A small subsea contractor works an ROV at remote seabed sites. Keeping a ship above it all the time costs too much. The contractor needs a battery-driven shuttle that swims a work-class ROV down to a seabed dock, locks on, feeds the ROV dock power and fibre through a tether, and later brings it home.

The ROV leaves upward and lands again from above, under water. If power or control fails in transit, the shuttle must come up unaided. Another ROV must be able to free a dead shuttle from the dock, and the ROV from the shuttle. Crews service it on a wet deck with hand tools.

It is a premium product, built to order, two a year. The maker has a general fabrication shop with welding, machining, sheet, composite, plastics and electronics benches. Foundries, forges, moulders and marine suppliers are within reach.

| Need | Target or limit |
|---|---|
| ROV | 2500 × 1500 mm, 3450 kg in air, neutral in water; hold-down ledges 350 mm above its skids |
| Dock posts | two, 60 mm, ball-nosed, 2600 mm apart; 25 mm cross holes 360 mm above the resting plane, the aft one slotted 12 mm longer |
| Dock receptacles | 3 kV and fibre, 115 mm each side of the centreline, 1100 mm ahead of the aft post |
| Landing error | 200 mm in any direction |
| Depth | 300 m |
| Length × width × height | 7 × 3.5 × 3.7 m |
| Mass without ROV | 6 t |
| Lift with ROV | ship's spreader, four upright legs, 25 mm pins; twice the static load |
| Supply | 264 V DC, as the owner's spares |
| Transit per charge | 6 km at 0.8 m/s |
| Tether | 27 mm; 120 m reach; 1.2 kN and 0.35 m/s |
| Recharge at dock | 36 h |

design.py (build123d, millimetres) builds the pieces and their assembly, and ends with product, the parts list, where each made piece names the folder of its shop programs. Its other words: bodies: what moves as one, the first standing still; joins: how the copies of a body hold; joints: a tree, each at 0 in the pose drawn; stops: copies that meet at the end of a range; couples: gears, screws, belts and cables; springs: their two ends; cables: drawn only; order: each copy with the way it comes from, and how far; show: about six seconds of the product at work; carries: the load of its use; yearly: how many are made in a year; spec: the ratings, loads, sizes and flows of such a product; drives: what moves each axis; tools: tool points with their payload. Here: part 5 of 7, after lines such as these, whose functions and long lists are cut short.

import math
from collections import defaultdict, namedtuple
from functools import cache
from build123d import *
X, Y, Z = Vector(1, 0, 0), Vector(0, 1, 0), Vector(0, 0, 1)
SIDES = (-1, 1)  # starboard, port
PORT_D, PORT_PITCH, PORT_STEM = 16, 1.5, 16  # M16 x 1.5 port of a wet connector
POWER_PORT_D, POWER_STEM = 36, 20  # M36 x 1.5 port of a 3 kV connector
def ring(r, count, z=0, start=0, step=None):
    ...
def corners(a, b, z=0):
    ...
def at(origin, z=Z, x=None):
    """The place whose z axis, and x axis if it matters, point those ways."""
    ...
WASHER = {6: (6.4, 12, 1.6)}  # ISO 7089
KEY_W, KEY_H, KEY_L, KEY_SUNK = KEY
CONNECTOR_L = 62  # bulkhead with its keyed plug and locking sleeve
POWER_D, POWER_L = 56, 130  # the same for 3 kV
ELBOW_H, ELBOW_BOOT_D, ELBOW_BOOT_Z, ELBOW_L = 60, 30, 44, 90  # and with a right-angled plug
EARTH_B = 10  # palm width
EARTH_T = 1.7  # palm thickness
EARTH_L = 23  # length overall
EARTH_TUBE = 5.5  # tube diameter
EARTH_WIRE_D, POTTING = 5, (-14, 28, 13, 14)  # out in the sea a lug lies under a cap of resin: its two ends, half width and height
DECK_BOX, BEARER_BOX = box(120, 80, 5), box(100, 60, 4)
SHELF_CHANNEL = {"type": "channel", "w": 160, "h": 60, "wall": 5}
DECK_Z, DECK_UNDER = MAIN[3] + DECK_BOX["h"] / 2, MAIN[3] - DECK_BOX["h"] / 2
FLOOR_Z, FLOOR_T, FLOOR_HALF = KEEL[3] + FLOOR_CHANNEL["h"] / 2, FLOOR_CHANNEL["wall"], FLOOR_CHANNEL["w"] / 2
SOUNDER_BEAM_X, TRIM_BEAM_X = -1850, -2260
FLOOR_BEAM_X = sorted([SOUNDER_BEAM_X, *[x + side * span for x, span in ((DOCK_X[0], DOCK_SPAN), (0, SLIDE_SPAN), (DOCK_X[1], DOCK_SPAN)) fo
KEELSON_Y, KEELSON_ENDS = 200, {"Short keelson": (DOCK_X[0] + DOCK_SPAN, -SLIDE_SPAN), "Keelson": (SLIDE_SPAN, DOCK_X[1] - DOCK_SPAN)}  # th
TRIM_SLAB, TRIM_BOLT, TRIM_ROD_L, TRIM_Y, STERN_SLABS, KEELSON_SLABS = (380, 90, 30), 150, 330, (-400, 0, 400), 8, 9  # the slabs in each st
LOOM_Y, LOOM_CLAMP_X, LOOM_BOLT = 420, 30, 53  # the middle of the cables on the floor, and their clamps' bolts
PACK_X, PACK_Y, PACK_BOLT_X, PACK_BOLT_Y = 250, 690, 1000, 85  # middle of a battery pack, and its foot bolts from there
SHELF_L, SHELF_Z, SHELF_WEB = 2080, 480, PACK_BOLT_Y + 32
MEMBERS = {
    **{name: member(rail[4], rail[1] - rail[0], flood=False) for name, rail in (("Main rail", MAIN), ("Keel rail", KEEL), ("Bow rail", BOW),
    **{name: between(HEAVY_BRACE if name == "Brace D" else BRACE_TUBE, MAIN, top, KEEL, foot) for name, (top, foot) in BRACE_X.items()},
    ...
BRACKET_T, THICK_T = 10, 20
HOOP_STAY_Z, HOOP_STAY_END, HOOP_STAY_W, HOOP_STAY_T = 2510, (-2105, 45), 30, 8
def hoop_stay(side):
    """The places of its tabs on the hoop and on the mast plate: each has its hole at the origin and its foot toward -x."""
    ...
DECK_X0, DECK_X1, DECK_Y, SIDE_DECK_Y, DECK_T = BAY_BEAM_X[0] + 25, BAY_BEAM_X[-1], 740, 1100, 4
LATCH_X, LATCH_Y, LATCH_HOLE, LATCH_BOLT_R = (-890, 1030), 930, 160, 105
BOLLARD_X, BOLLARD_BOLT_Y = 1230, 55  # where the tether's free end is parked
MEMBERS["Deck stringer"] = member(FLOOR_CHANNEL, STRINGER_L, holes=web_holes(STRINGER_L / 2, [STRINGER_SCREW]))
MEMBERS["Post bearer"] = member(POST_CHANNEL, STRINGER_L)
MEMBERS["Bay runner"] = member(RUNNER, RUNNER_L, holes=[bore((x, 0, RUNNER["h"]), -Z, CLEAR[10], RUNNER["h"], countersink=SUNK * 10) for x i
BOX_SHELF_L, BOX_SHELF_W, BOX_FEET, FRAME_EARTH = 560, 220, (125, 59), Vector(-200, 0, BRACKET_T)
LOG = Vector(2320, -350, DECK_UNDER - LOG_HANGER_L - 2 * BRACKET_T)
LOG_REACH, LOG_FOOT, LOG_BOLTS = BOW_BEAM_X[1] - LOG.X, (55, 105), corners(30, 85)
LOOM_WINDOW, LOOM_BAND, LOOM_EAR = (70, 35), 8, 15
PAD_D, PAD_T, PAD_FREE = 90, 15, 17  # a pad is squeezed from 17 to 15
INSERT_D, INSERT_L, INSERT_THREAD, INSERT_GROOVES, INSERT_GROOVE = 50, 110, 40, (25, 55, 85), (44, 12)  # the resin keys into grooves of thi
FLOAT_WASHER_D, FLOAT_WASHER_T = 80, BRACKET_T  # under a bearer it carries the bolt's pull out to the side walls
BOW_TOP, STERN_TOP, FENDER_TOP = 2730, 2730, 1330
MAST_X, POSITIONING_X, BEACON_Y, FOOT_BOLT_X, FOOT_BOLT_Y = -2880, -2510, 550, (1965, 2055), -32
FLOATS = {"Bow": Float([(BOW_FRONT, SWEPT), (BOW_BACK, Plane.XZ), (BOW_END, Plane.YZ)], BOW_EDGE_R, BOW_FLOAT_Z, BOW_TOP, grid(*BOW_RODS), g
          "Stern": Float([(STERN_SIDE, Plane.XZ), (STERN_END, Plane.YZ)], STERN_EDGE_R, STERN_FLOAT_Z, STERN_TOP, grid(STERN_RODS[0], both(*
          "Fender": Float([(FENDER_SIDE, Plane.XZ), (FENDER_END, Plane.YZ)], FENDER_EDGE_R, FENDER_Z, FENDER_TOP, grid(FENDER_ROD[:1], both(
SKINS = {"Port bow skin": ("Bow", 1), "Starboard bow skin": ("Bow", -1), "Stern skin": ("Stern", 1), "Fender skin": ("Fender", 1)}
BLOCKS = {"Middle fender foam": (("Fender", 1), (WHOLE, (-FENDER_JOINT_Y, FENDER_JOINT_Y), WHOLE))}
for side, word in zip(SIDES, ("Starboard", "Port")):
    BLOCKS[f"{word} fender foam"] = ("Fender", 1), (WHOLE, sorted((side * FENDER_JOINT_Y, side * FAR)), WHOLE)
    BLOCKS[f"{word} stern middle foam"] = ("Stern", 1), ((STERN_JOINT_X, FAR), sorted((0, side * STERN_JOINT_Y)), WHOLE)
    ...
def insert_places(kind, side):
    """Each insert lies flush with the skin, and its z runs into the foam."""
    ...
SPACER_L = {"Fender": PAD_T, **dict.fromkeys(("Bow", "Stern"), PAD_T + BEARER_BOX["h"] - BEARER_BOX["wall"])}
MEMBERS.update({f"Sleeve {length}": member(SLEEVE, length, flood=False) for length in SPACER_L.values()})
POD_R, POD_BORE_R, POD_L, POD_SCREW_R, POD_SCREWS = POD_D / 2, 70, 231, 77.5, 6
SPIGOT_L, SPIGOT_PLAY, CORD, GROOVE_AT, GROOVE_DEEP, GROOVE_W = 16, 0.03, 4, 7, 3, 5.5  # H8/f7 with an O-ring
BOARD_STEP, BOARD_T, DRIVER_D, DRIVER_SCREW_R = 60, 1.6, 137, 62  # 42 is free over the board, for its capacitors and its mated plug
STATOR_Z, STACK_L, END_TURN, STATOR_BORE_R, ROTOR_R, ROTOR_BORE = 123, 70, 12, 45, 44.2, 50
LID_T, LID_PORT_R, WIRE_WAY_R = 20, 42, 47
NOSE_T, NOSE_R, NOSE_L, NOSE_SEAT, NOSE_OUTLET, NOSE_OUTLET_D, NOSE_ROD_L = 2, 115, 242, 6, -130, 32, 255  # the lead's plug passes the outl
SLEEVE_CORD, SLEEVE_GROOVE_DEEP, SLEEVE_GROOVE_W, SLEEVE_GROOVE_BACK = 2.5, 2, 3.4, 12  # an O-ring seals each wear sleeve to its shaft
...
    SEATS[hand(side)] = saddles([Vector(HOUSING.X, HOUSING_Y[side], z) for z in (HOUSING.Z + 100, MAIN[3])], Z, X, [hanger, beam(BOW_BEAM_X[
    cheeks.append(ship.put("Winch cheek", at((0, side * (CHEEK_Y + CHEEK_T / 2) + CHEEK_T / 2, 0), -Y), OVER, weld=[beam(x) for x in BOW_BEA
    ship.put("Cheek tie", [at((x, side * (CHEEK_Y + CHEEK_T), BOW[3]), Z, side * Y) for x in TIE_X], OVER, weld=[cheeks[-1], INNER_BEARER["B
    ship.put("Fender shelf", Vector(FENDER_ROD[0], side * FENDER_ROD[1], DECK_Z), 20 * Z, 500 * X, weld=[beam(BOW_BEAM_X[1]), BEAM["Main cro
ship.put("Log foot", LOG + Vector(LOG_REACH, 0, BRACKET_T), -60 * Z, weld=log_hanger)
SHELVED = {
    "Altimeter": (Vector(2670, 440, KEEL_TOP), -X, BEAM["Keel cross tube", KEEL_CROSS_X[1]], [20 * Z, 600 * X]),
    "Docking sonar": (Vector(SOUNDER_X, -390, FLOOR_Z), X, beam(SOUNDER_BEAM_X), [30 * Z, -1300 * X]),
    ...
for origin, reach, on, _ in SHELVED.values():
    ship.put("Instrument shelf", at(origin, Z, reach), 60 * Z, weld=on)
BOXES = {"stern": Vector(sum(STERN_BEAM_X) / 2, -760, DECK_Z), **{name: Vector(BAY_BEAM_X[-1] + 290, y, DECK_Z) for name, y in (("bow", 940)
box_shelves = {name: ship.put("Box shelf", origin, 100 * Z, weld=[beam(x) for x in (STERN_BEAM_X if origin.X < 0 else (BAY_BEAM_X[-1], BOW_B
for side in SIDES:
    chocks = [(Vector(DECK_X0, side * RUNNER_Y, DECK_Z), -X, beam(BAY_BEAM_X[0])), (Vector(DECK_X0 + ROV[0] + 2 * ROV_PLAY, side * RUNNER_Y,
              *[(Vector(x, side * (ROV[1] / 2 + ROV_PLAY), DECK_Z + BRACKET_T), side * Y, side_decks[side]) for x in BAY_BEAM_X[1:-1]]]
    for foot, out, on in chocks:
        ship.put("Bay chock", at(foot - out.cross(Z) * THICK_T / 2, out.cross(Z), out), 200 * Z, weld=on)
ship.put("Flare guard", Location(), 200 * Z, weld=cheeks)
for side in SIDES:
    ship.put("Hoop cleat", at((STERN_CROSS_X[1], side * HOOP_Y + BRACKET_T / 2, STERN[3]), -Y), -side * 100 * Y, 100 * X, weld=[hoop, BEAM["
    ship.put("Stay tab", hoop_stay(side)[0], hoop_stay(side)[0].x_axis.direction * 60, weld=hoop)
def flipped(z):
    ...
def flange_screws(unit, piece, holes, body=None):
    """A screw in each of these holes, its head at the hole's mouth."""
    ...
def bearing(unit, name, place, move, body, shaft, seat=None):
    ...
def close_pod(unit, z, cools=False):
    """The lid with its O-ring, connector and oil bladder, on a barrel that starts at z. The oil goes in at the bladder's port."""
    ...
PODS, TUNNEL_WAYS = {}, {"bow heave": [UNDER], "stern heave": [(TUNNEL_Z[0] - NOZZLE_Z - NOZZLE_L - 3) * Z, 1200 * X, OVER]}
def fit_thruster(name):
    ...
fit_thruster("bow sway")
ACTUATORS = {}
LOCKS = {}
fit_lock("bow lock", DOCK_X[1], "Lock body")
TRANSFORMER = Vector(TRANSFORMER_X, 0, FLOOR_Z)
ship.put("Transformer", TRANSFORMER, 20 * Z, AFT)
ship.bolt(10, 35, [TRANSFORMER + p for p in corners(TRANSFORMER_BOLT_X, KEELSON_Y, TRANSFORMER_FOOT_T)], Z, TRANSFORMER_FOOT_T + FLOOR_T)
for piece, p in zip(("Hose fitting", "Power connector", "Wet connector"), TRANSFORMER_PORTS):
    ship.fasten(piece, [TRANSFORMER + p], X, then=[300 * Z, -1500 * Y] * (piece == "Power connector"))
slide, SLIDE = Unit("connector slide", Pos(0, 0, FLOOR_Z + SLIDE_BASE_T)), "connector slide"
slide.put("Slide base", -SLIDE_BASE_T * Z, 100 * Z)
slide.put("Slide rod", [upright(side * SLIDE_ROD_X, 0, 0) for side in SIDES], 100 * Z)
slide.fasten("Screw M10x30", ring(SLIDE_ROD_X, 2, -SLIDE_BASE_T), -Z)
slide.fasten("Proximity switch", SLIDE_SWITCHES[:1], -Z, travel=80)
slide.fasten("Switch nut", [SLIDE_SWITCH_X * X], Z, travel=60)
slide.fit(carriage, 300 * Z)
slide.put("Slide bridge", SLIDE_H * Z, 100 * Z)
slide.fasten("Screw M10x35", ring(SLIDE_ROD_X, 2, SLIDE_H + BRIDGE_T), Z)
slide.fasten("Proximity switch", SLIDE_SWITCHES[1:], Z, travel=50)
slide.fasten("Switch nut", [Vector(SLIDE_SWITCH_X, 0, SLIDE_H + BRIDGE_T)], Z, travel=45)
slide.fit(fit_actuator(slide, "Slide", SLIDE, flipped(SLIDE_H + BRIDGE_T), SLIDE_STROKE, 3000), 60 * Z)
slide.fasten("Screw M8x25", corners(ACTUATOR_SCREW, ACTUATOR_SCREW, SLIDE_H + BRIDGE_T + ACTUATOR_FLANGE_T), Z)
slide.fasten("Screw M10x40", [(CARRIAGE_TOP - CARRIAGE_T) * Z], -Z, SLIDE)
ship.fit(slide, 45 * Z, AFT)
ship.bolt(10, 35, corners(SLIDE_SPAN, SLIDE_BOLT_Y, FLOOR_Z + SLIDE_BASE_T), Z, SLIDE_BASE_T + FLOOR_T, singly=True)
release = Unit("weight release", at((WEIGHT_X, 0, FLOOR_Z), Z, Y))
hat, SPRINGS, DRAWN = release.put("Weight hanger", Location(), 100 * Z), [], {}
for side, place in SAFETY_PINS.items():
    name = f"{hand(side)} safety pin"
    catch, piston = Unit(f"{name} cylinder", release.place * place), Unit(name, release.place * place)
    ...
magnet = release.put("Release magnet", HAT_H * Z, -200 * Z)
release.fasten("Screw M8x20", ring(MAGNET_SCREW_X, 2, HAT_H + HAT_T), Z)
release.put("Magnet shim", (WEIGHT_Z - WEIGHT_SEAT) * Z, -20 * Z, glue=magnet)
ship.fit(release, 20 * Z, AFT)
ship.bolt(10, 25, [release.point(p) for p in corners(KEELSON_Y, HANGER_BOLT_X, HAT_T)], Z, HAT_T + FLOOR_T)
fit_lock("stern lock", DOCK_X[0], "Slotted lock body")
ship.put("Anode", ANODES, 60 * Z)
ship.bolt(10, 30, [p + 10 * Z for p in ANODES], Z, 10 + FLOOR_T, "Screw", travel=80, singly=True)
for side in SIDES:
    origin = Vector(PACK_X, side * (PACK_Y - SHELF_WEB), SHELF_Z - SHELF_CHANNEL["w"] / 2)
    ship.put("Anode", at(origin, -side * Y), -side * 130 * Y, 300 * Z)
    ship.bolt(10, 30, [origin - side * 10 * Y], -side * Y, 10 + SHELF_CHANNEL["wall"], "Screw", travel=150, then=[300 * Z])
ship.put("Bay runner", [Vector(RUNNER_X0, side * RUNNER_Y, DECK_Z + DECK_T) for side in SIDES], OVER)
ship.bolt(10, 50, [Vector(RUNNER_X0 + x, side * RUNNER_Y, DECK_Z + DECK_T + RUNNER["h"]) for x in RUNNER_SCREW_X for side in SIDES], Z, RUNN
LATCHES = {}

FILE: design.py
def fit_latch(name, x, side):
    post = LATCHES[name] = Unit(f"{name} post", Pos(x, side * LATCH_Y, DECK_Z + BRACKET_T))
    head = Unit(f"{name} head", post.place)
    head.put("Latch seal", flipped(LATCH_SEAL_Z), -90 * Z, press=head.put("Latch head", Location(), 100 * Z))
    inner, _ = bearing(head, "Latch bearing", LATCH_BEARING_Z * Z, -60 * Z, name, None)
    head.put("Latch spindle", Location(), -120 * Z, body=name, press=inner)
    head.put("Key", Vector(SPINDLE_D / 2 - KEY_SUNK, 0, SPINDLE_KEY_Z), 10 * X, -60 * Z, body=name)
    motor = head.step([head.copy("Latch gearmotor"), head.copy("Latch output", body=name)], -70 * Z)
    head.fasten("Screw M8x25", ring(GEAR_SCREW_R, 4, HEAD_FACE - GEAR_FLANGE_T, 45), -Z)
    head.put("Latch O ring", (HEAD_Z - GROOVE_MIDDLE) * Z, -250 * Z)
    head.put("Spindle O ring", (SLEEVE_TOP - SLEEVE_GROOVE_BACK) * Z, 50 * Z, body=name)
    head.put("Latch sleeve", LATCH_SEAT_END * Z, 80 * Z, body=name)
    post.put("Latch base", Location(), 100 * Z)
    post.put("Latch O ring", (CAN_BASE_T + GROOVE_MIDDLE) * Z, 30 * Z)
    for piece, p in zip(("Wet connector", "Latch compensator"), ring(CAN_PORT_R, 2)):
        post.fasten(piece, [p], -Z)
    post.put("Latch barrel", CAN_BASE_T * Z, 40 * Z)
    post.fit(head, 260 * Z)
    post.fasten("Bleed plug", [LATCH_BLEED], X)
    turn, crown = (side - 1) * 45, HEAD_Z + HEAD_FLANGE
    *bridged, passed = ring(CAN_TIE_R, 4, 0, turn - 45)  # the arm swings over the last
    post.fasten("Rod M12x360", [passed + (crown + 19) * Z], Z)
    post.fasten("Nut M12", [passed + crown * Z], Z)
    for piece, z in (("Arm seat", SLEEVE_TOP), ("Latch arm", ARM_Z), ("Arm hub", ARM_Z), ("Arm washer", ARM_Z + ARM_HUB_L)):
        post.put(piece, z * Z, 40 * Z, body=name)
    post.fasten("Screw M16x40", [(ARM_Z + ARM_HUB_L + ARM_WASHER_T) * Z], Z, name)
    post.fasten("Screw M5x16", [SHEAR_SCREW + (ARM_Z + ARM_HUB_L) * Z], Z, name)
    post.fasten("Rod M12x445", [p + (COVER_TOP + 19) * Z for p in bridged], Z)
    guide = Unit(f"{name} guide", post.place)
    cover = guide.put("Latch cover", Rot(0, 0, turn - 90), 60 * Z)
    guide.put("Guide pin", COVER_TOP * Z, 60 * Z, weld=cover)
    guide.put("Post eye", at((-BRACKET_T / 2, side * (CAN_FLANGE_R + POST_EYE_OUT), COVER_TOP - 2 - POST_EYE_R), X, side * Y), side * 60 * Y, weld=cover)
    post.fit(guide, 120 * Z)
    post.fasten("Nut M12", [p + COVER_TOP * Z for p in bridged], Z, travel=60)
    ship.fit(post, OVER)
    ship.fasten("Bolt M12x25", [post.point(p) for p in ring(LATCH_BOLT_R, 4, -BRACKET_T)], -Z)
    post.joint(name, "hinge", ARM_Z * Z, side * Z, range=[0, 90])
    DRIVES.append({"joint": name, "by": motor, "rated": 100, "peak": 160, "speed": 18, "brake": True})


for x, end in zip(LATCH_X, ("aft", "fore")):
    for side in SIDES:
        fit_latch(f"{end} {hand(side)} latch", x, side)
PACKS = {}
CELL_Y = [(k - (CELLS - 1) / 2) * CELL_STEP for k in range(CELLS)]
POST_TOP = TUB_T + CELL[2] + POST_H


def pack_port(end, k):
    return Vector(k * PACK_PORT[0], end * (TUB_L / 2 + TUB_END_T), PACK_PORT[1])

def fit_pack(side):
    """Both are built alike, with plus at their +y end, but lie opposite ways: plus is forward to port and aft to starboard."""
    pack = PACKS[side] = Unit(f"{hand(side)} battery", at((PACK_X, side * PACK_Y, SHELF_Z + BRACKET_T), Z, -side * Y))
    tub = pack.put("Battery tub", Location(), 100 * Z)
    ends = [pack.put("Tub end", at(end * TUB_L / 2 * Y, end * Y, -end * X), end * 50 * Y, weld=tub) for end in SIDES]
    pack.put("Tub rim", TUB_H * Z, 50 * Z, weld=[tub, *ends])
    for end, wall in zip(SIDES, ends):
        pack.put("Pack eye", at((-end * TUB_END_T / 2, end * (TUB_L / 2 + TUB_END_T), PACK_EYE_Z), end * X, end * Y), end * 50 * Y, weld=wall)
    pack.put("Tub foot", [at((0, end * PACK_BOLT_X, -BRACKET_T), Z, end * X) for end in SIDES], -50 * Z, weld=tub)
    for k in (0, 1):
        pack.put("Battery block", [at((0, y, TUB_T), Z, (-1) ** k * X) for y in CELL_Y[k::2]], 300 * Z)
    links = [Vector(-POST_X * (-1) ** k, y, POST_TOP) for k, y in enumerate(CELL_Y[:-1])]
    pack.put("Cell link", links, 80 * Z)
    pack.put("Cable lug", Vector(POST_X, CELL_Y[0], POST_TOP), 80 * Z)
    pack.fasten("Bolt M8x12", [Vector(POST_X, CELL_Y[0], POST_TOP + CELL_LINK[1])] + [p + Vector(0, y, CELL_LINK[1]) for p in links for y in (0, CELL_STEP)], Z, travel=60)
    pack.fasten("Battery fuse", [Vector(-POST_X, CELL_Y[-1], POST_TOP)], Z, travel=60)
    for end, oil in zip(SIDES, ("Hose fitting", "Blanking plug")[::side]):
        pack.fasten("Battery connector", [pack_port(end, -end)], end * Y)
        pack.fasten(oil, [pack_port(end, end)], end * Y)
    for piece in ("Gasket frame", "Battery gasket"):
        pack.put(piece, (TUB_H + RIM_T) * Z, 50 * Z)
    lid = Unit(f"{hand(side)} battery lid", pack.place * Pos(0, 0, PACK_LID_Z))
    cover = lid.put("Battery lid", Location(), 50 * Z)
    clamp = lid.put("Cell clamp", at((0, -CLAMP_L / 2, -CLAMP_BOX["h"] / 2), Z, Y), -50 * Z, weld=cover)
    gables = [lid.put("Lid gable", at((k * ROOF_W / 2, 0, PACK_LID_T), k * X, k * Y), 50 * Z, weld=cover) for k in SIDES]
    roof = lid.put("Lid roof", at(PACK_LID_T * Z, Z, Y), 70 * Z, weld=[cover, *gables])
    lid.put("Vent boss", (PACK_LID_T + ROOF_RISE) * Z, 50 * Z, weld=roof)
    lid.put("Clamp strip", -CLAMP_BOX["h"] * Z, -50 * Z, glue=clamp)
    lid.fasten("Relief valve", [(PACK_LID_T + ROOF_RISE + THICK_T) * Z], Z)
    pack.fit(lid, 80 * Z)
    pack.fasten("Screw M8x20", [p + (PACK_LID_Z + PACK_LID_T) * Z for p in RIM_SCREWS], Z)
    ship.fit(pack, 5 * Z, AFT)
    ship.bolt(12, 35, [pack.point(p) for p in corners(PACK_BOLT_Y, PACK_BOLT_X)], Z, BRACKET_T + SHELF_CHANNEL["wall"])


for side in SIDES:
    fit_pack(side)
HOUSINGS = {}
# what each tray carries, from the bottom: on its aft face, and on its fore face
RACKS = {-1: (["Mission computer", "Inertial unit", "Acoustic modem", "Fibre multiplexer"], []), 1: (["Winch controller", "Charger", "DC converter", "Battery monitor"], ["Fuse block", "Contactor", "Contactor", "Precharge unit"])}
OTHER_PORTS = {-1: {7: "Depth sensor", **dict.fromkeys((5, 10), "Hybrid connector")}, 1: {5: "Blanking plug", **dict.fromkeys((3, 11), "Battery connector")}}


def slot(face, k):
    return at((face * TRAY_T / 2, 0, SLOT_Z[k]), face * X, face * Y)


def earth(unit, p, up, away, wet=None):
    """A lug on a screw of its own; gives the end of its wire, and the first corner beyond. wet is what it lies on, if that is out in the sea."""
    unit.put("Bimetal lug" if wet else "Earth lug", at(p, up, away), 20 * up)
    unit.fasten("Screw M6x10", [p + EARTH_T * up], up)
    if wet:
        unit.put("Earth potting", at(p, up, away), "poured", glue=wet)
    return [unit.point(p + EARTH_TUBE / 2 * up + (EARTH_L - EARTH_B / 2 + beyond) * away) for beyond in (0, 35)]


EARTHS, FANS = {}, {}


def fit_housing(side):
    pod = HOUSINGS[side] = Unit(f"{hand(side)} housing", Pos(HOUSING.X, HOUSING_Y[side], HOUSING.Z))
    rack, top = Unit(f"{hand(side)} rack", pod.place), Unit(f"{hand(side)} top cap", pod.place * flipped(2 * HALF_L))
    bottom, _ = [unit.put(cap, Location(), 100 * Z) for unit, cap in ((rack, "Connector cap"), (top, "Top cap"))]
    for unit in (rack, top):
        unit.put("Housing O ring", [(g + BIG_SPIGOT["wide"] / 2) * Z for g in BIG_SPIGOT["grooves"]], 40 * Z)
    top.fasten("Relief valve", [CAP_VALVE], -Z)
    top.fasten("Eye bolt", [-HOUSING_CAP_T * Z], -Z)
    rack.put("Leak probe", LEAK_PROBE_AT, 20 * Z, glue=bottom)
    for k, p in enumerate(HOUSING_PORTS):
        rack.fasten(OTHER_PORTS[side].get(k, "Wet connector"), [p], -Z)
    if side > 0:
        EARTHS["housing"] = earth(rack, HOUSING_EARTH, Z, Y)
    rack.put("Tray", Location(), 50 * Z)
    rack.fasten("Screw M6x16", [p + (TRAY_Z + TRAY_T) * Z for p in TRAY_SCREWS], Z)
    for face, names in zip(SIDES, RACKS[side]):
        for k, name in enumerate(names):
            rack.put(name, slot(face, k), face * 100 * X)
        if names:
            rack.fasten("Screw M4x8", [(slot(face, k) * Pos(p + UNIT_FLANGE * Z)).position for k in range(len(names)) for p in UNIT_SCREWS], face * X)
    if side < 0:
        rack.fasten("Standoff", [(slot(1, IO_SLOT) * Pos(p)).position for p in IO_SCREWS], X)
        rack.fasten("Board post", [(slot(1, IO_SLOT) * Pos(p)).position for p in IO_POSTS], X)
        rack.put("IO board", slot(1, IO_SLOT) * Pos(0, 0, STANDOFF_L), 60 * X)
        rack.fasten("Screw M4x8", [(slot(1, IO_SLOT) * Pos(p + (STANDOFF_L + BOARD_T) * Z)).position for p in IO_SCREWS], X)
    head = Unit(f"{hand(side)} tray guide", pod.place * Pos(0, 0, TRAY_TOP))
    head.put("Tray guide", Location(), 50 * Z)
    name = f"{hand(side)} fan"
    fan = FANS[side] = Unit(name, head.place * at(FAN, -Z))
    fan.step([fan.copy("Fan frame"), fan.copy("Fan rotor", body=name), fan.copy("Fan leads")], 30 * Z)
    fan.fasten("Screw M4x20", [p - GUIDE_T * Z for p in FAN_SCREWS], -Z)
    for p in FAN_SCREWS:
        fan.fasten("Nut M4", [p + FAN_FL * Z], Z, travel=10, then=[p / 2])
    fan.joint(name, "hinge", 0 * Z, Z)
    head.steps += fan.steps
    rack.fit(head, 60 * Z)
    rack.fasten("Screw M4x12", [p + (TRAY_TOP + GUIDE_T) * Z for p in TRAY_SCREWS], Z)
    lower = pod.put("Spigot half", Location(), 100 * Z)
    upper = pod.put("Housing half", flipped(2 * HALF_L), 100 * Z, weld=lower)
    pod.fit(rack, -2 * HALF_L * Z)
    pod.fasten("Screw M6x40", ring(HOUSING_SCREW_R, 6, -HOUSING_CAP_T, 30), -Z)
    pod.fit(top, 60 * Z)
    pod.fasten("Screw M6x40", ring(HOUSING_SCREW_R, 6, 2 * HALF_L + HOUSING_CAP_T, 30), Z)
    ship.fit(pod, *([85 * X, Vector(57, 90)] if side > 0 else [(HOUSING_R + 1) * X, 165 * Y]), UNDER)
    strap(SEATS[hand(side)], [lower, upper], *([UNDER] if side > 0 else PAST_BOW_BEAM))


for side in SIDES:
    fit_housing(side)
for name in list(THRUSTERS)[1:]:
    fit_thruster(name)


def chain_frame(centre, side, toward, phase):
    return at(centre, side * Y, toward) * Rot(0, 0, phase)


def fit_pinion(unit, name, key, body):
    """unit's frame has the keyway at +x."""
    hole, length, size, chain = PINIONS[name]
    unit.put(key, Vector(hole / 2 - size[3], 0, chain.end - length / 2), 10 * X, 80 * Z, body=body)
    pinion = unit.put(name, Location(), 80 * Z, body=body)
    unit.put("Set screw M8x16", at((0, hole / 2 - 0.01 + 16, pinion_holes(name)[0]["at"][2]), Y), 30 * Y, body=body)
    return pinion


drive, gear = Unit("winch drive", at(DRIVE, -Y)), Unit("winch gearing", at(DRIVE, -Y))
output = Unit("winch output", chain_frame(DRIVE, -1, TO_DRIVE, DRIVE_CHAIN.phases[1]))
gear.put("Drive seal", flipped(DRIVE_FRONT + DRIVE_CAP_T - 5), -60 * Z, press=gear.put("Drive cap", Location(), 100 * Z))
reducer = gear.step([gear.copy("Reducer case"), output.copy("Reducer output", body="winch pinion"), gear.copy("Reducer input", body="winch rotor")], -120 * Z)
flange_screws(gear, "Screw M8x25", REDUCER_HOLES[:4])
bare_motor = Unit("winch motor", gear.place)  # the brake's disc is pressed on while the shaft's front end is free to stand on an anvil
winch_motor = bare_motor.step([bare_motor.copy("Winch motor"), bare_motor.copy("Winch rotor", body="winch rotor", press=reducer[2])], -50 * Z)
bare_motor.put("Brake disc", Location(), -80 * Z, body="winch rotor", press=winch_motor[1])
gear.fit(bare_motor, -50 * Z)
flange_screws(gear, "Screw M6x20", MOTOR_HOLES[:4])
gear.put("Winch brake", Location(), -80 * Z)
flange_screws(gear, "Screw M5x50", BRAKE_HOLES[:3])
gear.step([gear.copy("Winch encoder"), gear.copy("Encoder ring", body="winch rotor", glue=winch_motor[1])], -40 * Z)
gear.fasten("Screw M3x30", ring(22, 2, BRAKE_BACK - ENCODER_L, 90), -Z)
gear.put("Pod O ring", (DRIVE_FRONT - GROOVE_MIDDLE) * Z, -360 * Z)
drive_barrel = drive.put("Drive barrel", (DRIVE_FRONT - DRIVE_L) * Z, 100 * Z)
drive.fit(gear, 370 * Z)
flange_screws(drive, "Screw M6x45", DRIVE_CAP_HOLES[:POD_SCREWS])
close_pod(drive, DRIVE_FRONT - DRIVE_L)
drive_pinion = fit_pinion(output, "Chain pinion", "Pinion key", "winch pinion")
drive.steps += output.steps
ship.fit(drive, OVER)
strap(SEATS["drive"], drive_barrel)

drum, wheels = Unit("drum", at(DRUM, Y)), {}
END_TEETH = {-1: 20, 1: 12}  # the two ends are turned on by whole teeth, so that the tether's bend ends over the breakout, which stands between two windows
ends = {side: Unit(f"{hand(side)} hub", chain_frame(DRUM, side, toward, chain.phases[0] + END_TEETH[side] * 360 / chain.teeth[0])) for side, (chain, toward) in CHAINS.items()}
anchor, port_end = ends.values()
breakout = Unit("breakout", port_end.place * at((BREAKOUT_R, 0, DRUM_HALF), -Z))
core = drum.step(anchor.copy("Drum core", body="drum"), 100 * Z)
ramp = drum.step(anchor.copy("Tether ramp", RAMP_CENTRE + (DRUM_HALF - THICK_T) * Z, "drum", weld=core), -100 * Z)
for side, end in ends.items():
    drum.step(end.copy("Drum flange", DRUM_HALF * Z, "drum", weld=[core, ramp] if end is anchor else core), side * 100 * Z)
clamps = Unit("tether clamps", anchor.place)
for p in TETHER_CLAMPS:
    clamps.put("Tether clamp", at(p + THICK_T / 2 * X, -X, Y), -45 * Z, Vector(-p.X, -p.Y), 150 * Z, body="drum")
clamps.fasten("Sunk screw M8x30", [p + FLANGE_T * Z for p in TETHER_CLAMP_SCREWS], Z, "drum")
breakout.put("Tether breakout", Location(), 5 * Z, -BREAKOUT_R * X, -300 * Z, body="drum")
breakout.fasten("Sunk screw M8x25", [Vector(h["at"]) - FLANGE_T * Z for h in BREAKOUT_HOLES], -Z, "drum")
drum.steps += clamps.steps + breakout.steps
hubs = {side: end.put("Drum hub", Location(), 100 * Z, body="drum") for side, end in ends.items()}
ends[1].step([ends[1].copy("Slip ring case", body="drum"), drum.copy("Slip ring stem")], -130 * Z)
ends[1].fasten("Screw M6x20", ring(SLIP_SCREW_R, 4, DRUM_HALF - 10), -Z, "drum")
ends[1].put("Elbow connector", at(SLIP_RING_END * Z, -Z, -Y), -(POWER_STEM + 5) * Z, body="drum")
for (side, end), wheel, length in zip(ends.items(), ("Chain wheel", "Wind wheel"), (70, 60)):
    drum.fit(end, side * 250 * Z)
    wheels[side] = drum.step(end.copy(wheel, body="drum"), side * 70 * Z)
    drum.step([end.copy(f"Screw M8x{length}", p, "drum") for p in ring(HUB_SCREW_R, HUB_SCREWS, CHAINS[side][0].end)], side * 80 * Z)
drum.put("Wound tether", Location(), "wound", body="drum")
for side, end in ends.items():
    drum.step([end.copy("Drum bearing inner ring", (JOURNAL_END - DRUM_BEARING[2]) * Z, "drum", press=hubs[side]), end.copy("Drum bearing outer ring", (JOURNAL_END - DRUM_BEARING[2]) * Z)], side * 60 * Z)

ship.fit(drum, OVER)


def fit_cartridges(kind, centre, ring_sizes):
    for side in SIDES:
        cover = Unit(kind, at(centre, side * Y))
        for k in range(LEAVES):
            cover.put(f"{kind} shim", (CHEEK_Y + CHEEK_T + k * LEAF_T) * Z, 20 * Z)
        cover.put(f"{kind} cartridge", Location(), 70 * Z)
        flange_screws(cover, "Screw M8x30", cartridge_holes(ring_sizes))
        ship.steps += cover.steps


ship.put("Torque arm", drum.place * Pos(0, 0, TORQUE_ARM_Z), 60 * Y)
fit_cartridges("Drum", DRUM, DRUM_BEARING)
ship.put("Elbow connector", at(DRUM + STEM_TIP * Y, Y, -Z), (POWER_STEM + 5) * Y)

wind, guide = Unit("level wind", chain_frame(SCREW, 1, TO_SCREW, SCREW_CHAIN.phases[1])), Unit("guide", at(SCREW, -Y))
lead_screw = wind.step([guide.copy("Level wind nut", body="level wind"), wind.copy("Level wind screw", body="level screw")], 100 * X)
block, trumpet = Unit("wind carriage", guide.place), Unit("trumpet", guide.place * at(FAIRLEAD_ENDS[1] - WIND_W / 2 * Z, -X))
slider = block.put("Level wind carriage", -WIND_W / 2 * Z, 100 * Z, body="level wind")
for p in WIND_RODS:
    block.put("Wind clip", p - (WIND_W / 2 + WIND_CLIP[1]) * Z, -40 * Z, body="level wind", snap=block.put("Wind bush", p, WIND_BUSH_L * Z, body="level wind", press=slider))
flare = trumpet.put("Bell flare", FLARE_Z * Z, 60 * Z, body="level wind", weld=trumpet.put("Bell mouth", Location(), 100 * Z, body="level wind"))
trumpet.put("Bell rim", flipped(FLARE_KNEE.Y - FLARE_T / 2), 100 * Z, body="level wind", weld=flare)
block.fit(trumpet, -250 * X)
block.fasten("Screw M10x100", [FAIRLEAD_ENDS[0] - WIND_W / 2 * Z + p for p in BELL_SCREWS], X, "level wind")
feeder, axle = Unit("feeder drive", guide.place * Pos(FEED_WHEEL)), Unit("pinch roller", guide.place * Pos(PINCH - WIND_W / 2 * Z))
axle.put("Pinch axle", upright(0, 0, 0), 100 * Z, body="level wind")
axle.put("Pinch roller", Location(), 70 * Z, body="pinch roller")
for side in SIDES:
    block.put("Feeder plate", (side * (WIND_W + FEED_PLATE_T) - FEED_PLATE_T) / 2 * Z, side * 70 * Z, body="level wind")
    block.fasten("Screw M8x25", [p + side * (WIND_W / 2 + FEED_PLATE_T) * Z for p in FEED_SCREWS], side * Z, "level wind")
block.fit(axle, 100 * X)
for side in SIDES:
    block.fasten("Screw M8x25", [PINCH + side * (WIND_W / 2 + FEED_PLATE_T) * Z], side * Z, "level wind")
feed_motor = feeder.step([feeder.copy("Feeder gearmotor", body="level wind"), feeder.copy("Feeder shaft", body="feed wheel")], -100 * Z)
feeder.fasten("Wet connector", [FEED_PORT], Z, "level wind")
feeder.put("Key", (FEED_SHAFT_D / 2 - KEY_SUNK) * X, 10 * X, 60 * Z, body="feed wheel")
block.put("Feed wheel", FEED_WHEEL, 150 * X, body="feed wheel")
block.fit(feeder, -70 * Z)
block.fasten("Screw M6x20", [FEED_WHEEL + p for p in corners(FEED_MOTOR_SCREW, FEED_MOTOR_SCREW, FEED_FACE - 10)], -Z, "level wind", travel=100)
block.put("Feed washer", FEED_WHEEL + FEED_WHEEL_W / 2 * Z, 40 * Z, body="feed wheel")
block.fasten("Screw M8x20", [FEED_WHEEL + (FEED_WHEEL_W / 2 + FEED_WASHER[1]) * Z], Z, "feed wheel")
guide.fit(block, -400 * Z)
guide.fasten("Screw M6x20", ring(WIND_NUT_SCREW_R, 3, WIND_W / 2 + WIND_NUT_FLANGE), Z, "level wind")
guide.put("Level wind rod", [upright(p.X, p.Y, -CHEEK_Y) for p in WIND_RODS], 400 * Z)
wind.steps += guide.steps
wind_pinion = fit_pinion(wind, "Screw pinion", "Key", "level screw")
for side in SIDES:
    bearing(wind, "Screw bearing", at(side * (JOURNAL_END - SCREW_BEARING[2]) * Z, side * Z), side * 30 * Z, "level screw", lead_screw[1])
ship.fit(wind, -600 * X, OVER)
fit_cartridges("Screw", SCREW, SCREW_BEARING)
for side in SIDES:
    ship.fasten("Screw M10x40", [SCREW + Vector(p.X, side * (CHEEK_Y + CHEEK_T), p.Y) for p in WIND_RODS], side * Y)
chains = {side: ship.put(name, at(DRUM + side * (HUB_FACE + chain.tooth / 2) * Y, side * Y, toward), "threaded") for (side, (chain, toward)), name in zip(CHAINS.items(), ("Chain", "Wind chain"))}
for (side, (chain, toward)), guard in zip(CHAINS.items(), ("Guard", "Wind guard")):
    for k in SIDES:
        half = Unit(f"{hand(side)} chain guard {(k + 3) // 2}", at(DRUM + side * (CHEEK_Y - chain.guard_t / 2) * Y, k * Y, toward))
        for piece, z in (("plate", -chain.guard_t / 2), ("rim", -chain.rim), ("rim", 0), ("plate", chain.rim)):
            half.put(f"{guard} {piece}", z * Z, 30 * Z)
        way_out = [half.way(100 * Y), *[250 * X] * (side > 0), OVER] if half.way(Y).Z > 0 else [half.way(290 * Y), 1200 * toward] if side > 0 else [half.way(180 * Y), 400 * X, OVER]
        ship.fit(half, *way_out)
        seats = [half.point(p) - side * chain.guard_t / 2 * Y for p in chain.guard_screws]
        ship.fasten(f"Screw M6x{chain.guard_t + CHEEK_T + 9}", [p + side * (chain.guard_t + CHEEK_T) * Y for p in seats], side * Y, singly=True)
        ship.fasten("Nut M6", seats, -side * Y, travel=10, then=way_out, singly=True)
for name, centre in (("drum", DRUM), ("winch pinion", DRIVE), ("winch rotor", DRIVE), ("level screw", SCREW)):
    ship.joint(name, "hinge", centre, Y)
ship.joint("level wind", "slide", SCREW, Y, range=[-WIND_TRAVEL, WIND_TRAVEL])
STOPS += [{"joint": "level wind", "at": side * WIND_TRAVEL, "between": lead_screw} for side in SIDES]
ship.joint("feed wheel", "hinge", guide.point(FEED_WHEEL), Y, on="level wind")
ship.joint("pinch roller", "hinge", guide.point(PINCH), Y, on="level wind")
DRIVES += [{"joint": "drum", "by": winch_motor, "rated": 600, "peak": 900, "speed": 75, "brake": True}, {"joint": "feed wheel", "by": feed_motor, "rated": 10, "peak": 15, "speed": 540}]
COUPLES = [{"follows": "winch pinion", "drive": "drum", "between": [drive_pinion, wheels[-1]], "belt": chains[-1]},
           {"follows": "winch rotor", "drive": "winch pinion", "ratio": REDUCER_RATIO, "between": [reducer[2], reducer[1]], "unit": True},
           {"follows": "level screw", "drive": "drum", "between": [wind_pinion, wheels[1]], "belt": chains[1]},
           {"follows": "level wind", "drive": "level screw", "ratio": WIND_LEAD / 360, "between": lead_screw, "unit": True}]


def mount(unit, name, place, thickness, *moves):
    """An instrument on a plate of that thickness, with its two screws from the far side."""
    unit.put(name, place, *moves)
    unit.fasten("Screw M8x20", [(place * Pos(Vector(h["at"]) - thickness * Z)).position for h in INSTRUMENT_HOLES], (place * Pos(-Z)).position - place.position, singly=True)


for name, (origin, reach, _, way_out) in SHELVED.items():
    mount(ship, name, at(origin + BRACKET_T * Z, Z, reach), BRACKET_T, *way_out)
ship.put("Log arm", LOG, -60 * Z, 700 * X)
ship.bolt(10, 35, [LOG + p + Vector(LOG_REACH, 0, 2 * BRACKET_T) for p in LOG_BOLTS], Z, 2 * BRACKET_T)
mount(ship, "Doppler log", at(LOG, -Z), BRACKET_T, UNDER)
JUNCTIONS, UNWIRED = {}, ("Hose fitting", "Blanking plug", "Oil bladder")
BOX_SIDES = {"stern": JUNCTION_PORTS, "bow": JUNCTION_PORTS, "power": POWER_PORTS}
BOX_PORTS = {"stern": {2: "Blanking plug", 3: "Hose fitting"}, "bow": {**dict.fromkeys((0, 1, 2), "Blanking plug"), 3: "Fibre connector", 5: "Hybrid connector", 7: "Oil bladder"},
             "power": {**dict.fromkeys((0, 1, 2), "Power connector"), 3: "Fibre connector", 4: "Hose fitting"}}
for name, origin in BOXES.items():
    case = JUNCTIONS[name] = Unit(f"{name} junction", Pos(origin + BRACKET_T * Z))
    shell = case.put("Power box" if name == "power" else "Junction box", Location(), 100 * Z)
    case.put("Power terminals" if name == "power" else "Terminal strip", JUNCTION_FLOOR * Z, 100 * Z)
    case.fasten("Screw M4x12", ring(STRIP_SCREW_X, 2, JUNCTION_FLOOR + 5), Z, travel=90)
    for k, (p, way) in enumerate(BOX_SIDES[name]):
        case.fasten(BOX_PORTS[name].get(k, "Wet connector"), [p], way)
    if name == "power":
        EARTHS["box inside"], EARTHS["box outside"] = earth(case, JUNCTION_EARTH[0], Z, X), earth(case, JUNCTION_EARTH[1], -X, Y, shell)
    case.put("Junction O ring", (JUNCTION[2] - JUNCTION_GROOVE_DEEP + JUNCTION_CORD / 2) * Z, 50 * Z)
    case.put("Junction lid", JUNCTION[2] * Z, 50 * Z)
    case.fasten("Washer M6", [p + (JUNCTION[2] + JUNCTION_LID_T) * Z for p in JUNCTION_SCREWS], Z)
    case.fasten("Screw M6x30", [p + (JUNCTION[2] + JUNCTION_LID_T + WASHER[6][2]) * Z for p in JUNCTION_SCREWS], Z)
    ship.fit(case, *([60 * Z, -800 * Y] if name == "stern" else [20 * Z, -150 * X, 160 * Z, -250 * X - 400 * Y * (name == "bow"), OVER]))
    ship.fasten("Screw M8x25", [origin + p for p in corners(*BOX_FEET)], -Z, travel=120, then=[330 * Y, 1500 * X] * (name == "power"), singly=True)
EARTHS["frame"] = earth(ship, BOXES["power"] + FRAME_EARTH, Z, Y, box_shelves["power"])

for centre in [Vector(x + LOOM_CLAMP_X, side * LOOM_Y, FLOOR_Z) for x in FLOOR_BEAM_X[1:-1] for side in SIDES]:
    ship.put("Loom clamp", at(centre - THICK_T / 2 * X, X), 100 * Z)
    ship.bolt(8, 35, [centre + Vector(0, side * LOOM_BOLT, LOOM_EAR) for side in SIDES], Z, LOOM_EAR + FLOOR_T, travel=100, singly=True)
TERMINATION = Vector(BOLLARD_X, 0, DECK_Z + DECK_T)
ship.put("Tether termination", TERMINATION, OVER)
ship.fasten("Screw M10x20", [TERMINATION + Vector(h["at"]) - DECK_T * Z for h in TERMINATION_HOLES], -Z, travel=120, singly=True)
ship.put("Drop weight", release.place * Pos(0, 0, WEIGHT_Z), -300 * Z, magnet=magnet)
ship.steps[-1]["aside"] = DRAWN
for x, y, along, slabs in [*[(TRIM_BEAM_X, y, Y, STERN_SLABS) for y in TRIM_Y], *[(TRANSFORMER_X, side * KEELSON_Y, X, KEELSON_SLABS) for side in SIDES]]:
    centre, top = Vector(x, y, FLOOR_Z), slabs * TRIM_SLAB[2]
    way_out = [AFT] if along == Y else [math.copysign(110, y) * Y, UNDER]
    for k in range(slabs):
        ship.put("Trim weight", at(centre + k * TRIM_SLAB[2] * Z, Z, along), 30 * Z, *way_out)
    ship.put("Trim plate", at(centre + top * Z, Z, along), 30 * Z, *way_out)
    bolts = [centre + side * TRIM_BOLT * along for side in SIDES]
    ship.fasten(f"Rod M10x{TRIM_ROD_L}", [p - (FLOOR_T + 17) * Z for p in bolts], -Z, travel=TRIM_ROD_L)
    ship.fasten("Nut M10", [p + (top + BRACKET_T) * Z for p in bolts], Z, travel=TRIM_ROD_L - top - 25, then=way_out)
    ship.fasten("Nut M10", [p - FLOOR_T * Z for p in bolts], -Z)


def fit_float(name, under, *moves):
    """under is the thickness of what its pads lie on."""
    (kind, side), core = SKINS[name], Unit(name.lower().replace("skin", "float"))
    feet = [Vector(p.X, side * p.Y, FLOATS[kind].foot) for p in FLOATS[kind].below]
    ship.put(f"Sleeve {SPACER_L[kind]}", [upright(*(p - SPACER_L[kind] * Z)) for p in feet], 80 * Z)
    ship.put("Float pad", [p - PAD_T * Z for p in feet], 30 * Z)
    laid_up = {}
    for block, limits in sorted(((block, [tuple(pair) for pair in limits]) for block, (of, limits) in BLOCKS.items() if of == SKINS[name]), key=lambda item: item[1][::-1]):
        beside = [other for other, its in laid_up.items() if sorted(min(1, min(a[1], b[1]) - max(a[0], b[0])) for a, b in zip(its, limits)) == [0, 1, 1]]
        laid_up[core.put(block, Location(), OVER, glue=beside)] = limits
    for place in insert_places(kind, side):
        core.put("Float insert", place, place.z_axis.direction * -(INSERT_L + 10), glue=[block for block, its in laid_up.items() if all(a < c < b for c, (a, b) in zip(place.position, its))])
    core.put(name, Location(), "wound", glue=list(laid_up))
    ship.fit(core, *moves)
    if kind != "Fender":
        under += FLOAT_WASHER_T
        ship.put("Float washer", [p - (PAD_T + under) * Z for p in feet], -30 * Z)
    ship.fasten(f"Bolt M16x{under + PAD_T + INSERT_THREAD - 5}", [p - (PAD_T + under) * Z for p in feet], -Z, singly=True)


fit_float("Fender skin", BRACKET_T, 5 * Z, 800 * X)
for name in ("Stern skin", "Starboard bow skin", "Port bow skin"):
    fit_float(name, BEARER_BOX["h"], OVER)

mast, MAST_Z = Unit("acoustic mast"), STERN_TOP + MAST_PLATE_T
MODEM_Z = MAST_Z + MEMBERS["Mast"]["length"] + BRACKET_T
mast_plate = mast.put("Mast plate", STERN_TOP * Z, 50 * Z)
stem = mast.put("Mast", upright(MAST_X, 0, MAST_Z), 50 * Z, weld=mast_plate)
mast.put("Stay tab", [hoop_stay(side)[1] for side in SIDES], 50 * Z, weld=mast_plate)
mast.put("Mast cap", Vector(MAST_X, 0, MODEM_Z - BRACKET_T), 50 * Z, weld=stem)
mount(mast, "Modem transducer", Pos(MAST_X, 0, MODEM_Z), BRACKET_T, 80 * Z)
mount(mast, "Positioning head", at((POSITIONING_X, 0, MAST_Z), Z, Y), MAST_PLATE_T, 80 * Z)
ship.fit(mast, 300 * Z)
ship.fasten("Bolt M16x40", [p + MAST_Z * Z for p in FLOATS["Stern"].above], Z)
for side in SIDES:
    fore, aft = hoop_stay(side)
    across = fore.z_axis.direction
    out, face = across * side, across * HOOP_STAY_T * (side > 0)
    ship.put("Hoop stay", at(fore.position + face, out, aft.position - fore.position), 20 * out, 300 * Z)
    ship.bolt(10, 30, [tab.position + face + out * HOOP_STAY_T for tab in (fore, aft)], out, 2 * HOOP_STAY_T, "Screw")

bridge, CAMERA = Unit("beacon bridge"), Vector(BAR_X, 0, CAMERA_Z)
hub = bridge.put("Camera socket", upright(*(CAMERA + BRACKET_T * Z)), 50 * Z, weld=bridge.put("Mast cap", CAMERA, 50 * Z))
for side in SIDES:
    y = side * BEACON_Y
    bar = bridge.put("Beacon bar", laid(Vector(BAR_X, 0, BAR_Z), Vector(BAR_X, y, BAR_Z), Z), side * 100 * Y, weld=hub)
    socket = bridge.put("Beacon socket", Vector(BAR_X, y, SOCKET_Z), side * 100 * Y, weld=bar)
    foot_plate = bridge.put("Beacon foot", at((0, y, BOW_TOP + (side < 0) * MAST_PLATE_T), side * Z), -100 * X, weld=socket)
    if side < 0:
        bridge.put("Grab rail", Vector(0, y, BOW_TOP + MAST_PLATE_T), 150 * Z, weld=[foot_plate, socket])
mount(bridge, "Bay camera", at(CAMERA, -Z), BRACKET_T, -80 * Z)
for side, name in zip(SIDES, ("Radio beacon", "Strobe")):
    beacon = Vector(BAR_X - SOCKET["d"] / 2 + SOCKET["wall"] + BEACON_R, side * BEACON_Y, SOCKET_TOP)
    bridge.put(name, beacon, 150 * Z)
    bridge.fasten("Set screw M6x8", [beacon + Vector(BEACON_R + 7.99, 0, -SOCKET_SCREW)], X)
ship.fit(bridge, 400 * Z)
ship.fasten("Bolt M16x40", [Vector(p.X, side * p.Y, BOW_TOP + MAST_PLATE_T) for side in SIDES for p in FLOATS["Bow"].above], Z)

master, sling = ship.copy("Master link", LINK_CENTRE), []
for end in SIDES:
    high = sling_points(end, 1)[0]
    sling.append(sub_link := ship.copy("Sub link", at(high, LINK_CENTRE - high, Y), linked=master))
    for side in SIDES:
        (eye, pull, pin), low = shackle_axes(end, side), sling_points(end, side)[1]
        shackle = ship.put("Shackle", at(eye, pull, pin), 200 * pull)
        ship.put("Shackle pin", at(eye + (SHACKLE_GAP / 2 + SHACKLE_BAR) * pin, pin), 100 * pin)
        across = (LINK_CENTRE - high).cross(Y).normalized()
        twist = (high - low).cross(across * math.copysign(1, across.dot(pin)) + pin).cross(high - low).normalized()  # the leg lies midway between its link's plane and its lug's
        sling.append(ship.copy("Sling leg", at(low, high - low, twist), linked=[sub_link, shackle]))
ship.step([master, *sling], "threaded")


# ---------------------------------------------------------------- cables and hoses
# Supply rails
#   3 kV 20 A     the dock, by the port wet-mate plug and the power box, to the transformer's fuses, and over the slip ring, the breakout and the tether to the ROV
#   230 V 26 A    the transformer, by a 10 A way of the fuse block, to the charger, which draws 7 A and fills the packs in a day, at up to 320 V
#   264 V 150 A   plus of the port pack and minus of the starboard pack, through a contactor each, to the fuse block; two of its ways lie ahead of the contactors, for the converter and the charger
#                 minus of the port pack joins plus of the starboard pack through the isolator, which switches the whole vehicle off; all loads at their peaks draw 125 A
#                 the pre-charge unit lies across the plus contactor: the battery monitor closes the minus one, lets 100 ohm fill the drives' 0.8 mF, and closes the plus one within 5 V of the packs
#   24 V 33 A     the DC converter, which stops under 220 V, by the fuse block and the link cable, to the starboard housing; 5 V and 15 V are made on the boards
#   earth         the dock's earth core to a screw in the power box, a potted strap from that box to the frame, on through the transformer to a screw in the port housing, and over a ring of its own and the tether's screen to the ROV
# Loads
#   six thrusters      264 V, 19 A peak: the fuse block, one cable with 24 V and CAN, the thruster's own board, three phases and the Hall sensors
#   winch              264 V, 7 A peak: the winch controller, one cable to motor, Hall sensors, 24 V brake and encoder
#   tether feeder      264 V, 1 A peak: the winch controller's second axis, which holds a torque while the brake is off, one cable with a loop for the carriage's travel
#   four latches       24 V, 4 A peak, two at a time: a cable each to a fused bridge and a brake output of the IO board, and to its serial line for the encoders
#   locks and slide    24 V, 9 A peak, one at a time: a fused bridge and two switch inputs of the IO board each
#   release magnet     24 V, 1.5 A all the while it holds, and the lamp, 2.5 A, by the stern junction box: fused outputs of the IO board
#   two fans           24 V, 0.1 A: from the top unit of each tray
#   instruments        24 V and serial lines from the mission computer, by a junction box at each end; the modem serves the transducer, and the multiplexer both cameras and the fibres from dock and tether
#   leak probes        one to the battery monitor and one to the mission computer, which drops the weight
#   stop               the deck plug feeds the battery monitor's relay for the coils of both contactors and the pre-charge unit and, by the link cable, the relay that holds the IO board's motor supply

CABLES, BEND = [], 4.5  # the radius of a bend, in diameters
POWER, SIGNAL, LEAD, HOSE = (16, "black rubber"), (12, "black rubber"), (5, "red plastic"), (HOSE_D, "#2f8f78 plastic")
HEAVY_LEAD, FIBRE, EARTH_WIRE, TETHER = (8, "red plastic"), (8, "black rubber"), (EARTH_WIRE_D, "#9bbf30 plastic"), (TETHER_D, "#b9b7b4 plastic")


def rounded(points, radius):
    """The two ends of each straight, with its direction."""
    points = [Vector(p) for p in points]
    points = [points[0], *[b for a, b, c in zip(points, points[1:], points[2:]) if (b - a).get_angle(c - b) > 0.1], points[-1]]
    ways = [(b - a).normalized() for a, b in zip(points, points[1:])]
    cuts = [0, *[radius * math.tan(math.radians(u.get_angle(v)) / 2) for u, v in zip(ways, ways[1:])], 0]
    room = [min(1, ((b - a).length - 2) / max(s + t, 1)) for a, b, s, t in zip(points, points[1:], cuts, cuts[1:])]
    cuts = [cut * min(room[max(k - 1, 0):k + 1]) for k, cut in enumerate(cuts)]
    return [end for k, way in enumerate(ways) for end in ((points[k] + way * cuts[k], way), (points[k + 1] - way * cuts[k + 1], way))]


def cable(kind, *points, unit=ship, body="frame", before=()):
    d, finish = kind
    CABLES.append({"d": d, "finish": finish, "through": [*before, *[[body, p, way] for p, way in rounded([unit.point(p) for p in points], BEND * d)]]})


def plug(unit, p, way, out=75, length=CONNECTOR_L):
    """A lead's end on its connector, and the first corner beyond."""
    return [unit.point(p + way * reach) for reach in (length, length + out)]


def drop(start, z):
    """From there straight up or down."""
    return [*start, Vector(start[-1].X, start[-1].Y, z)]


def lane(side, n, x):
    """The loom that lies on the floor beams: power to port, signals to starboard."""
    return Vector(x, side * (LOOM_Y + 17 * (n % 4 - 1.5)), FLOOR_Z + 9 + 17 * (n // 4))


def into_housing(side, k, z=205):
    return plug(HOUSINGS[side], HOUSING_PORTS[k], -Z, HOUSING.Z - HOUSING_CAP_T - CONNECTOR_L - z)[::-1]


def along_floor(side, n, x, k):
    """Down into the loom at x, and forward to port k of the housing."""
    return [lane(side, n, x), lane(side, n, LOOM_END), *into_housing(side, k, 150 + 17 * (n // 4))]


def over(side, n, x, z):
    return Vector(x, lane(side, n, x).Y, z)


def junction(name, k, out=60):
    return plug(JUNCTIONS[name], *BOX_SIDES[name][k], out, POWER_L if BOX_PORTS[name].get(k) == "Power connector" else CONNECTOR_L)


def tail(name, out=60):
    origin, outline = SHELVED[name][0], INSTRUMENTS[name]
    return plug(ship, origin, -Z, out, TAIL_L - BRACKET_T) if outline[0][1] == -TAIL_L else plug(ship, origin, Z, out, outline[-1][1] + BRACKET_T)


def pack_end(side, end, out=75, oil=False):
    """At the fore or aft end of a pack."""
    end *= side
    return plug(PACKS[side], pack_port(end, end if oil else -end), end * Y, out)


LOOM_END, RISER_X, UNDER_DECK = 1900, -1760, DECK_UNDER - 25
for name, pod in PODS.items():
    cable(LEAD, (LID_PORT_R, 0, PORT_STEM - LID_T), (LID_PORT_R, 0, BOARD_STEP - BOARD_T), unit=pod)
    cable((8, LEAD[1]), (-WIRE_WAY_R - 2, 0, BOARD_STEP), (-WIRE_WAY_R - 2, 0, STATOR_Z - END_TURN), unit=pod)


def from_nose(name, out=80):
    return [PODS[name].point(p) for p in ((LID_PORT_R, 0, -LID_T - CONNECTOR_L), (LID_PORT_R, 0, NOSE_OUTLET), (NOSE_R + out, 0, NOSE_OUTLET))]


def from_cap(name):
    """The lead turns over inside a heave thruster's cap, and comes out under its rim."""
    r, turn = HEAVE_CAP_R - 18, HEAVE_CAP_Z + 11
    return [PODS[name].point(p) for p in ((LID_PORT_R, 0, -LID_T - CONNECTOR_L), (LID_PORT_R, 0, turn), (r, 0, turn), (r, 0, 0))]


cable(SIGNAL, *drop(from_nose("bow sway", 125), 480), (1650, 430, 480), (1800, 430, 215), *into_housing(1, 12, 215))
cable(SIGNAL, *drop([*from_cap("bow heave"), BOW_HEAVE + Vector(170, 210)], 235), *into_housing(1, 13, 235))
for n, k, route in ((0, 0, drop(from_nose("stern sway"), UNDER_DECK - 45)),
                    (1, 1, [*from_cap("stern heave"), STERN_HEAVE + Vector(-110, 200), (-1890, 80, 1600), (-1890, 80, UNDER_DECK - 30)]),
                    (2, 2, [*from_nose("starboard surge"), (-1720, -1070, 1400), (-1720, -1120, UNDER_DECK - 15)]),
                    (3, 4, [*from_nose("port surge"), (-1720, 1070, 1400), (-1720, 1120, UNDER_DECK)])):
    cable(SIGNAL, *route, over(1, n, RISER_X, Vector(route[-1]).Z), *along_floor(1, n, RISER_X, k))

for pack in PACKS.values():
    cable((10, LEAD[1]), pack_port(1, -1) - PORT_STEM * Y, (-POST_X, CELL_Y[-1] + FUSE_D / 2, PACK_PORT[1]), unit=pack)
    cable((10, "black plastic"), pack_port(-1, 1) + PORT_STEM * Y, (POST_X, CELL_Y[0] - LUG_BARREL[1], PACK_PORT[1]), unit=pack)
cable(POWER, *drop(pack_end(1, 1, 150), 450), (1800, 760, 215), *into_housing(1, 3, 215))
cable(POWER, *drop(pack_end(-1, 1, 450), 455), (1733, 400, 455), (1850, 400, 225), *into_housing(1, 11, 225))
for side, p in zip(SIDES, ISOLATOR_TAILS[::-1]):
    end = plug(ship, SHELVED["Battery isolator"][0] + BRACKET_T * Z + p, -Z, 260, 0)
    cable(POWER, *drop(pack_end(side, -1, 300 - 100 * side), end[1].Z), *end[::-1])
cable(POWER, *plug(ship, TRANSFORMER + TRANSFORMER_PORTS[2], X, 120), over(1, 6, 1200, 265), *along_floor(1, 6, 1200, 6))
cable(POWER, *into_housing(1, 8, 190)[::-1], (1960, 400, 130), (1960, -400, 130), *into_housing(-1, 6, 190))

DRIVE_LID = DRIVE_FRONT - DRIVE_L
cable(POWER, *plug(drive, Vector(LID_PORT_R, 0, DRIVE_LID - LID_T), -Z, 130), (1990, 590, 985), (2075, 590, 985), (2075, 590, 225), *into_housing(1, 7, 225))
for d, r, turn, z in ((6, 59, 20, MOTOR_FACE - 10), (4, 42, -25, BRAKE_BACK), (3, 26, 0, BRAKE_BACK - ENCODER_L)):
    end = (r * X).rotate(Axis.Z, turn)
    cable((d, LEAD[1]), (LID_PORT_R, 0, DRIVE_LID - LID_T + PORT_STEM), (LID_PORT_R, 0, DRIVE_LID + SPIGOT_L + d), end + (min(z, BRAKE_BACK) - 8) * Z, end + z * Z, unit=drive)

for side, n, ends in ((1, 7, [lane(1, 7, 1700), *drop(junction("power", 1, 80), 400)[::-1]]), (-1, 7, along_floor(-1, 7, 0, 10)[1:])):
    top = slide.point((0, side * PLUG_Y, CARRIAGE_TOP + PLUG_TAIL))
    cable(POWER if side > 0 else SIGNAL, over(side, n, 220, top.Z - SLIDE_STROKE / 2), lane(side, n, 220), *ends, before=[[SLIDE, top, Z]])
cable(POWER, *plug(ship, TRANSFORMER + TRANSFORMER_PORTS[1], X, 125, POWER_L), (1270, 340, 265), *drop(junction("power", 0, 80), 265)[::-1])
cable(POWER, *plug(ship, DRUM + (STEM_TIP + ELBOW_BOOT_Z) * Y, -Z, 326, ELBOW_L), (1790, 345, 1290), *junction("power", 2, 80)[::-1])
cable(FIBRE, *drop(junction("power", 3, 45), 860), *drop(junction("bow", 3, 45), 860)[::-1])
lay = (DRUM_HALF - TETHER_D / 2) * Z
dive = [(RAMP_CENTRE + lay + (RAMP_BEND * X).rotate(Axis.Z, -turn), (-Y).rotate(Axis.Z, -turn)) for turn in (NOTCH_ANGLE, 65, 90)]
entry = (anchor.place.inverse() * breakout.place * Pos(0, 0, BREAKOUT_L)).position
dive += [(Vector(entry.X + RAMP_BEND, -RAMP_BEND, lay.Z), -X), (entry, -Z)]
CABLES.append({"d": TETHER[0], "finish": TETHER[1], "through": [["drum", anchor.point(p), anchor.way(way)] for p, way in dive]})
start, end = DRUM_HALF - BREAKOUT_OUTLET.Z, SLIP_RING_END - ELBOW_BOOT_Z
cable(POWER, (BREAKOUT_R, -BREAKOUT_OUTLET.Y, start), (BREAKOUT_R, -140, start), (0, -230, end), (0, -ELBOW_L, end), unit=port_end, body="drum")
start = feeder.point(FEED_PORT + CONNECTOR_L * Z)
loop = [Vector(start.X, y, start.Z + z) for y, z in ((-195, 0), (-255, 0), (-255, 120), (360, 120))]  # it rolls half as far as the carriage travels, and stops short of the starboard float
cable(SIGNAL, *loop, (TIE_X[0] + TIE_PASS, 360, start.Z), (TIE_X[0] + TIE_PASS, 360, 1290), (2110, 630, 1250), (2110, 630, 195), *into_housing(1, 9, 195), before=[["level wind", start, -Y]])

fairlead, sag = SCREW + FAIRLEAD_Z * Z, SCREW.X + FAIRLEAD_X[0] - TERMINATION.X
CABLES.append({"d": TETHER[0], "finish": TETHER[1], "through": [["frame", DRUM + Vector(-60, 0, WOUND_R + 6), -X], *[["level wind", fairlead + x * X, -X] for x in (FEED_X + PINCH_D / 2, FAIRLEAD_X[0])],
                                                                ["frame", Vector(TERMINATION.X, 0, fairlead.Z - sag), -Z], ["frame", TERMINATION + TERMINATION_H * Z, -Z]]})

cable(SIGNAL, *drop(junction("stern", 7), UNDER_DECK - 100), over(-1, 0, RISER_X, UNDER_DECK - 100), *along_floor(-1, 0, RISER_X, 4))
cable(SIGNAL, *drop(junction("bow", 5, 55), 780), (1760, 500, 600), (1760, 500, 160), (1940, 380, 110), (1940, -400, 110), *into_housing(-1, 5, 170))
for k, name, z in ((6, "Docking sonar", 400), (5, "Docking camera", 450), (4, "Lamp", 500)):
    cable(SIGNAL, *drop(junction("stern", k), z), *drop(tail(name)[:1], z)[::-1])
for k, x, z in ((0, MAST_X, MODEM_Z), (1, POSITIONING_X, MAST_Z)):
    cable(SIGNAL, *junction("stern", k, 60 + 20 * k), (-2750 + 15 * k, -1120, 1030), (-2795 + 15 * k, -890, 1870), (x, 0, 1870), (x, 0, z - TAIL_L))
cable(SIGNAL, *drop(junction("bow", 4, 55), 1150), (TIE_X[0] - TIE_PASS, 400, 1200), (TIE_X[0] - TIE_PASS, 360, 1400), (TIE_X[0] - TIE_PASS, 345, 1850), (2140, 345, 2050), (2140, 365, BOW_TOP - 80), (BAR_X - 40, 280, BAR_Z + 20), (BAR_X, 120, CAMERA.Z + 108), *plug(ship, CAMERA, Z, 58, TAIL_L)[::-1])
cable(SIGNAL, *plug(ship, LOG, Z, 70, TAIL_L), (2060, -400, 560), (2060, -400, 230), *into_housing(-1, 9, 230))
cable(SIGNAL, *tail("Altimeter", 175), (2400, 880, 600), (1790, 880, 600), *drop(junction("bow", 6, 55), 790)[::-1])
cable(SIGNAL, *tail("Deck plug", 130), (2660, -700, 770), (2660, 300, 770), (2450, 300, 500), (2450, 300, 190), *into_housing(1, 10, 190))


def from_latch(name, z):
    """Down, out past the posts' compensators, and forward under the side deck."""
    post = LATCHES[name]
    cable(LEAD, (CAN_PORT_R, 0, PORT_STEM), (CAN_PORT_R, 0, GEAR_END), unit=post)
    start = drop(plug(post, CAN_PORT_R * X, -Z)[:1], z)
    y = math.copysign(LATCH_Y + 80, start[0].Y)
    return [*start, (start[0].X + 150, y, z), (1690, y, z)]


for name, k, z, low in (("aft starboard", 12, 816, 215), ("fore starboard", 11, 830, 235)):
    cable(SIGNAL, *from_latch(f"{name} latch", z), (1790, -915, z), (1900, -770, low), *into_housing(-1, k, low))
for name, k, z, low in (("aft port", 8, 816, 180), ("fore port", 0, 830, 195)):
    cable(SIGNAL, *from_latch(f"{name} latch", z), (1690, -480, z), (1800, -500, low + 60), (1950, -520, low), *into_housing(-1, k, low))


def from_actuator(name, out=65):
    return plug(ACTUATORS[name], *ACTUATOR_PORTS["Lock" if name in LOCKS else "Slide"], out)


for (name, dock), n, k in zip(LOCKS.items(), (6, 1), (3, 2)):
    start = from_actuator(name)
    cable(SIGNAL, *start, *along_floor(-1, n, start[-1].X, k))
    for face in LOCK_SWITCHES:
        switch = plug(dock, face, Z, 30, SWITCH_L)
        cable((5, SIGNAL[1]), *switch, *drop(from_actuator(name, 30), switch[-1].Z)[::-1])
start = from_actuator(SLIDE)
cable(SIGNAL, *start, over(-1, 4, 0, start[-1].Z), *along_floor(-1, 4, 0, 1))
start = from_actuator(SLIDE, 30)[::-1]
cable((5, SIGNAL[1]), *drop(plug(slide, SLIDE_SWITCHES[1], Z, length=SWITCH_L)[:1], start[0].Z), *start)
cable((5, SIGNAL[1]), *plug(slide, SLIDE_SWITCHES[0], -Z, 28, SWITCH_L), *drop([Vector(SLIDE_SWITCH_X, -225, 30)], start[0].Z), *start)
start = plug(release, HAT_H * Z, Z, 60, MAGNET_TAIL)
cable(SIGNAL, *start, over(-1, 2, WEIGHT_X, start[-1].Z), *along_floor(-1, 2, WEIGHT_X, 13))


def hose_tail(k, side, out=70):
    centre, axis, _ = COMPENSATORS[k]
    return plug(ship, centre + side * LID_PORT_R * X, axis, out, COMPENSATOR_L / 2 + HOSE_TAIL)


for k, side in enumerate(SIDES):
    end = pack_end(side, -1, 880, oil=True)
    cable(HOSE, *hose_tail(k, 1), (-1840, side * 720, 1000), (-1840, side * 720, end[0].Z), *end[::-1])
cable(HOSE, *hose_tail(0, -1, 390), *junction("stern", 3, 83)[::-1])
cable(HOSE, *hose_tail(2, -1, 150), (1790, 300, 800), *drop(junction("power", 4, 55), 800)[::-1])
cable(HOSE, *drop(hose_tail(2, 1, 70), 500), (1150, -115, 470), *drop(plug(ship, TRANSFORMER + TRANSFORMER_PORTS[0], X), 400)[::-1])

for name, case in JUNCTIONS.items():
    for (p, way), kind in ((port, BOX_PORTS[name].get(k)) for k, port in enumerate(BOX_SIDES[name]) if BOX_PORTS[name].get(k) not in UNWIRED):
        cable(LEAD, p - way * (POWER_STEM if kind == "Power connector" else PORT_STEM), p - way * (JUNCTION[1] - STRIP[1]) / 2, unit=case)
cable(EARTH_WIRE, *EARTHS["box outside"], *EARTHS["frame"][::-1])
cable(EARTH_WIRE, *EARTHS["box inside"], *[JUNCTIONS["power"].point(p) for p in ((40, 43, 30), (40, STRIP[1] / 2, 30))])
start = HOUSINGS[1].point(HOUSING_PORTS[6] + Vector(0, 4.5, PORT_STEM))
cable(EARTH_WIRE, start, start + 75 * Z, EARTHS["housing"][1] + Vector(0, 14, 30), *EARTHS["housing"][::-1])
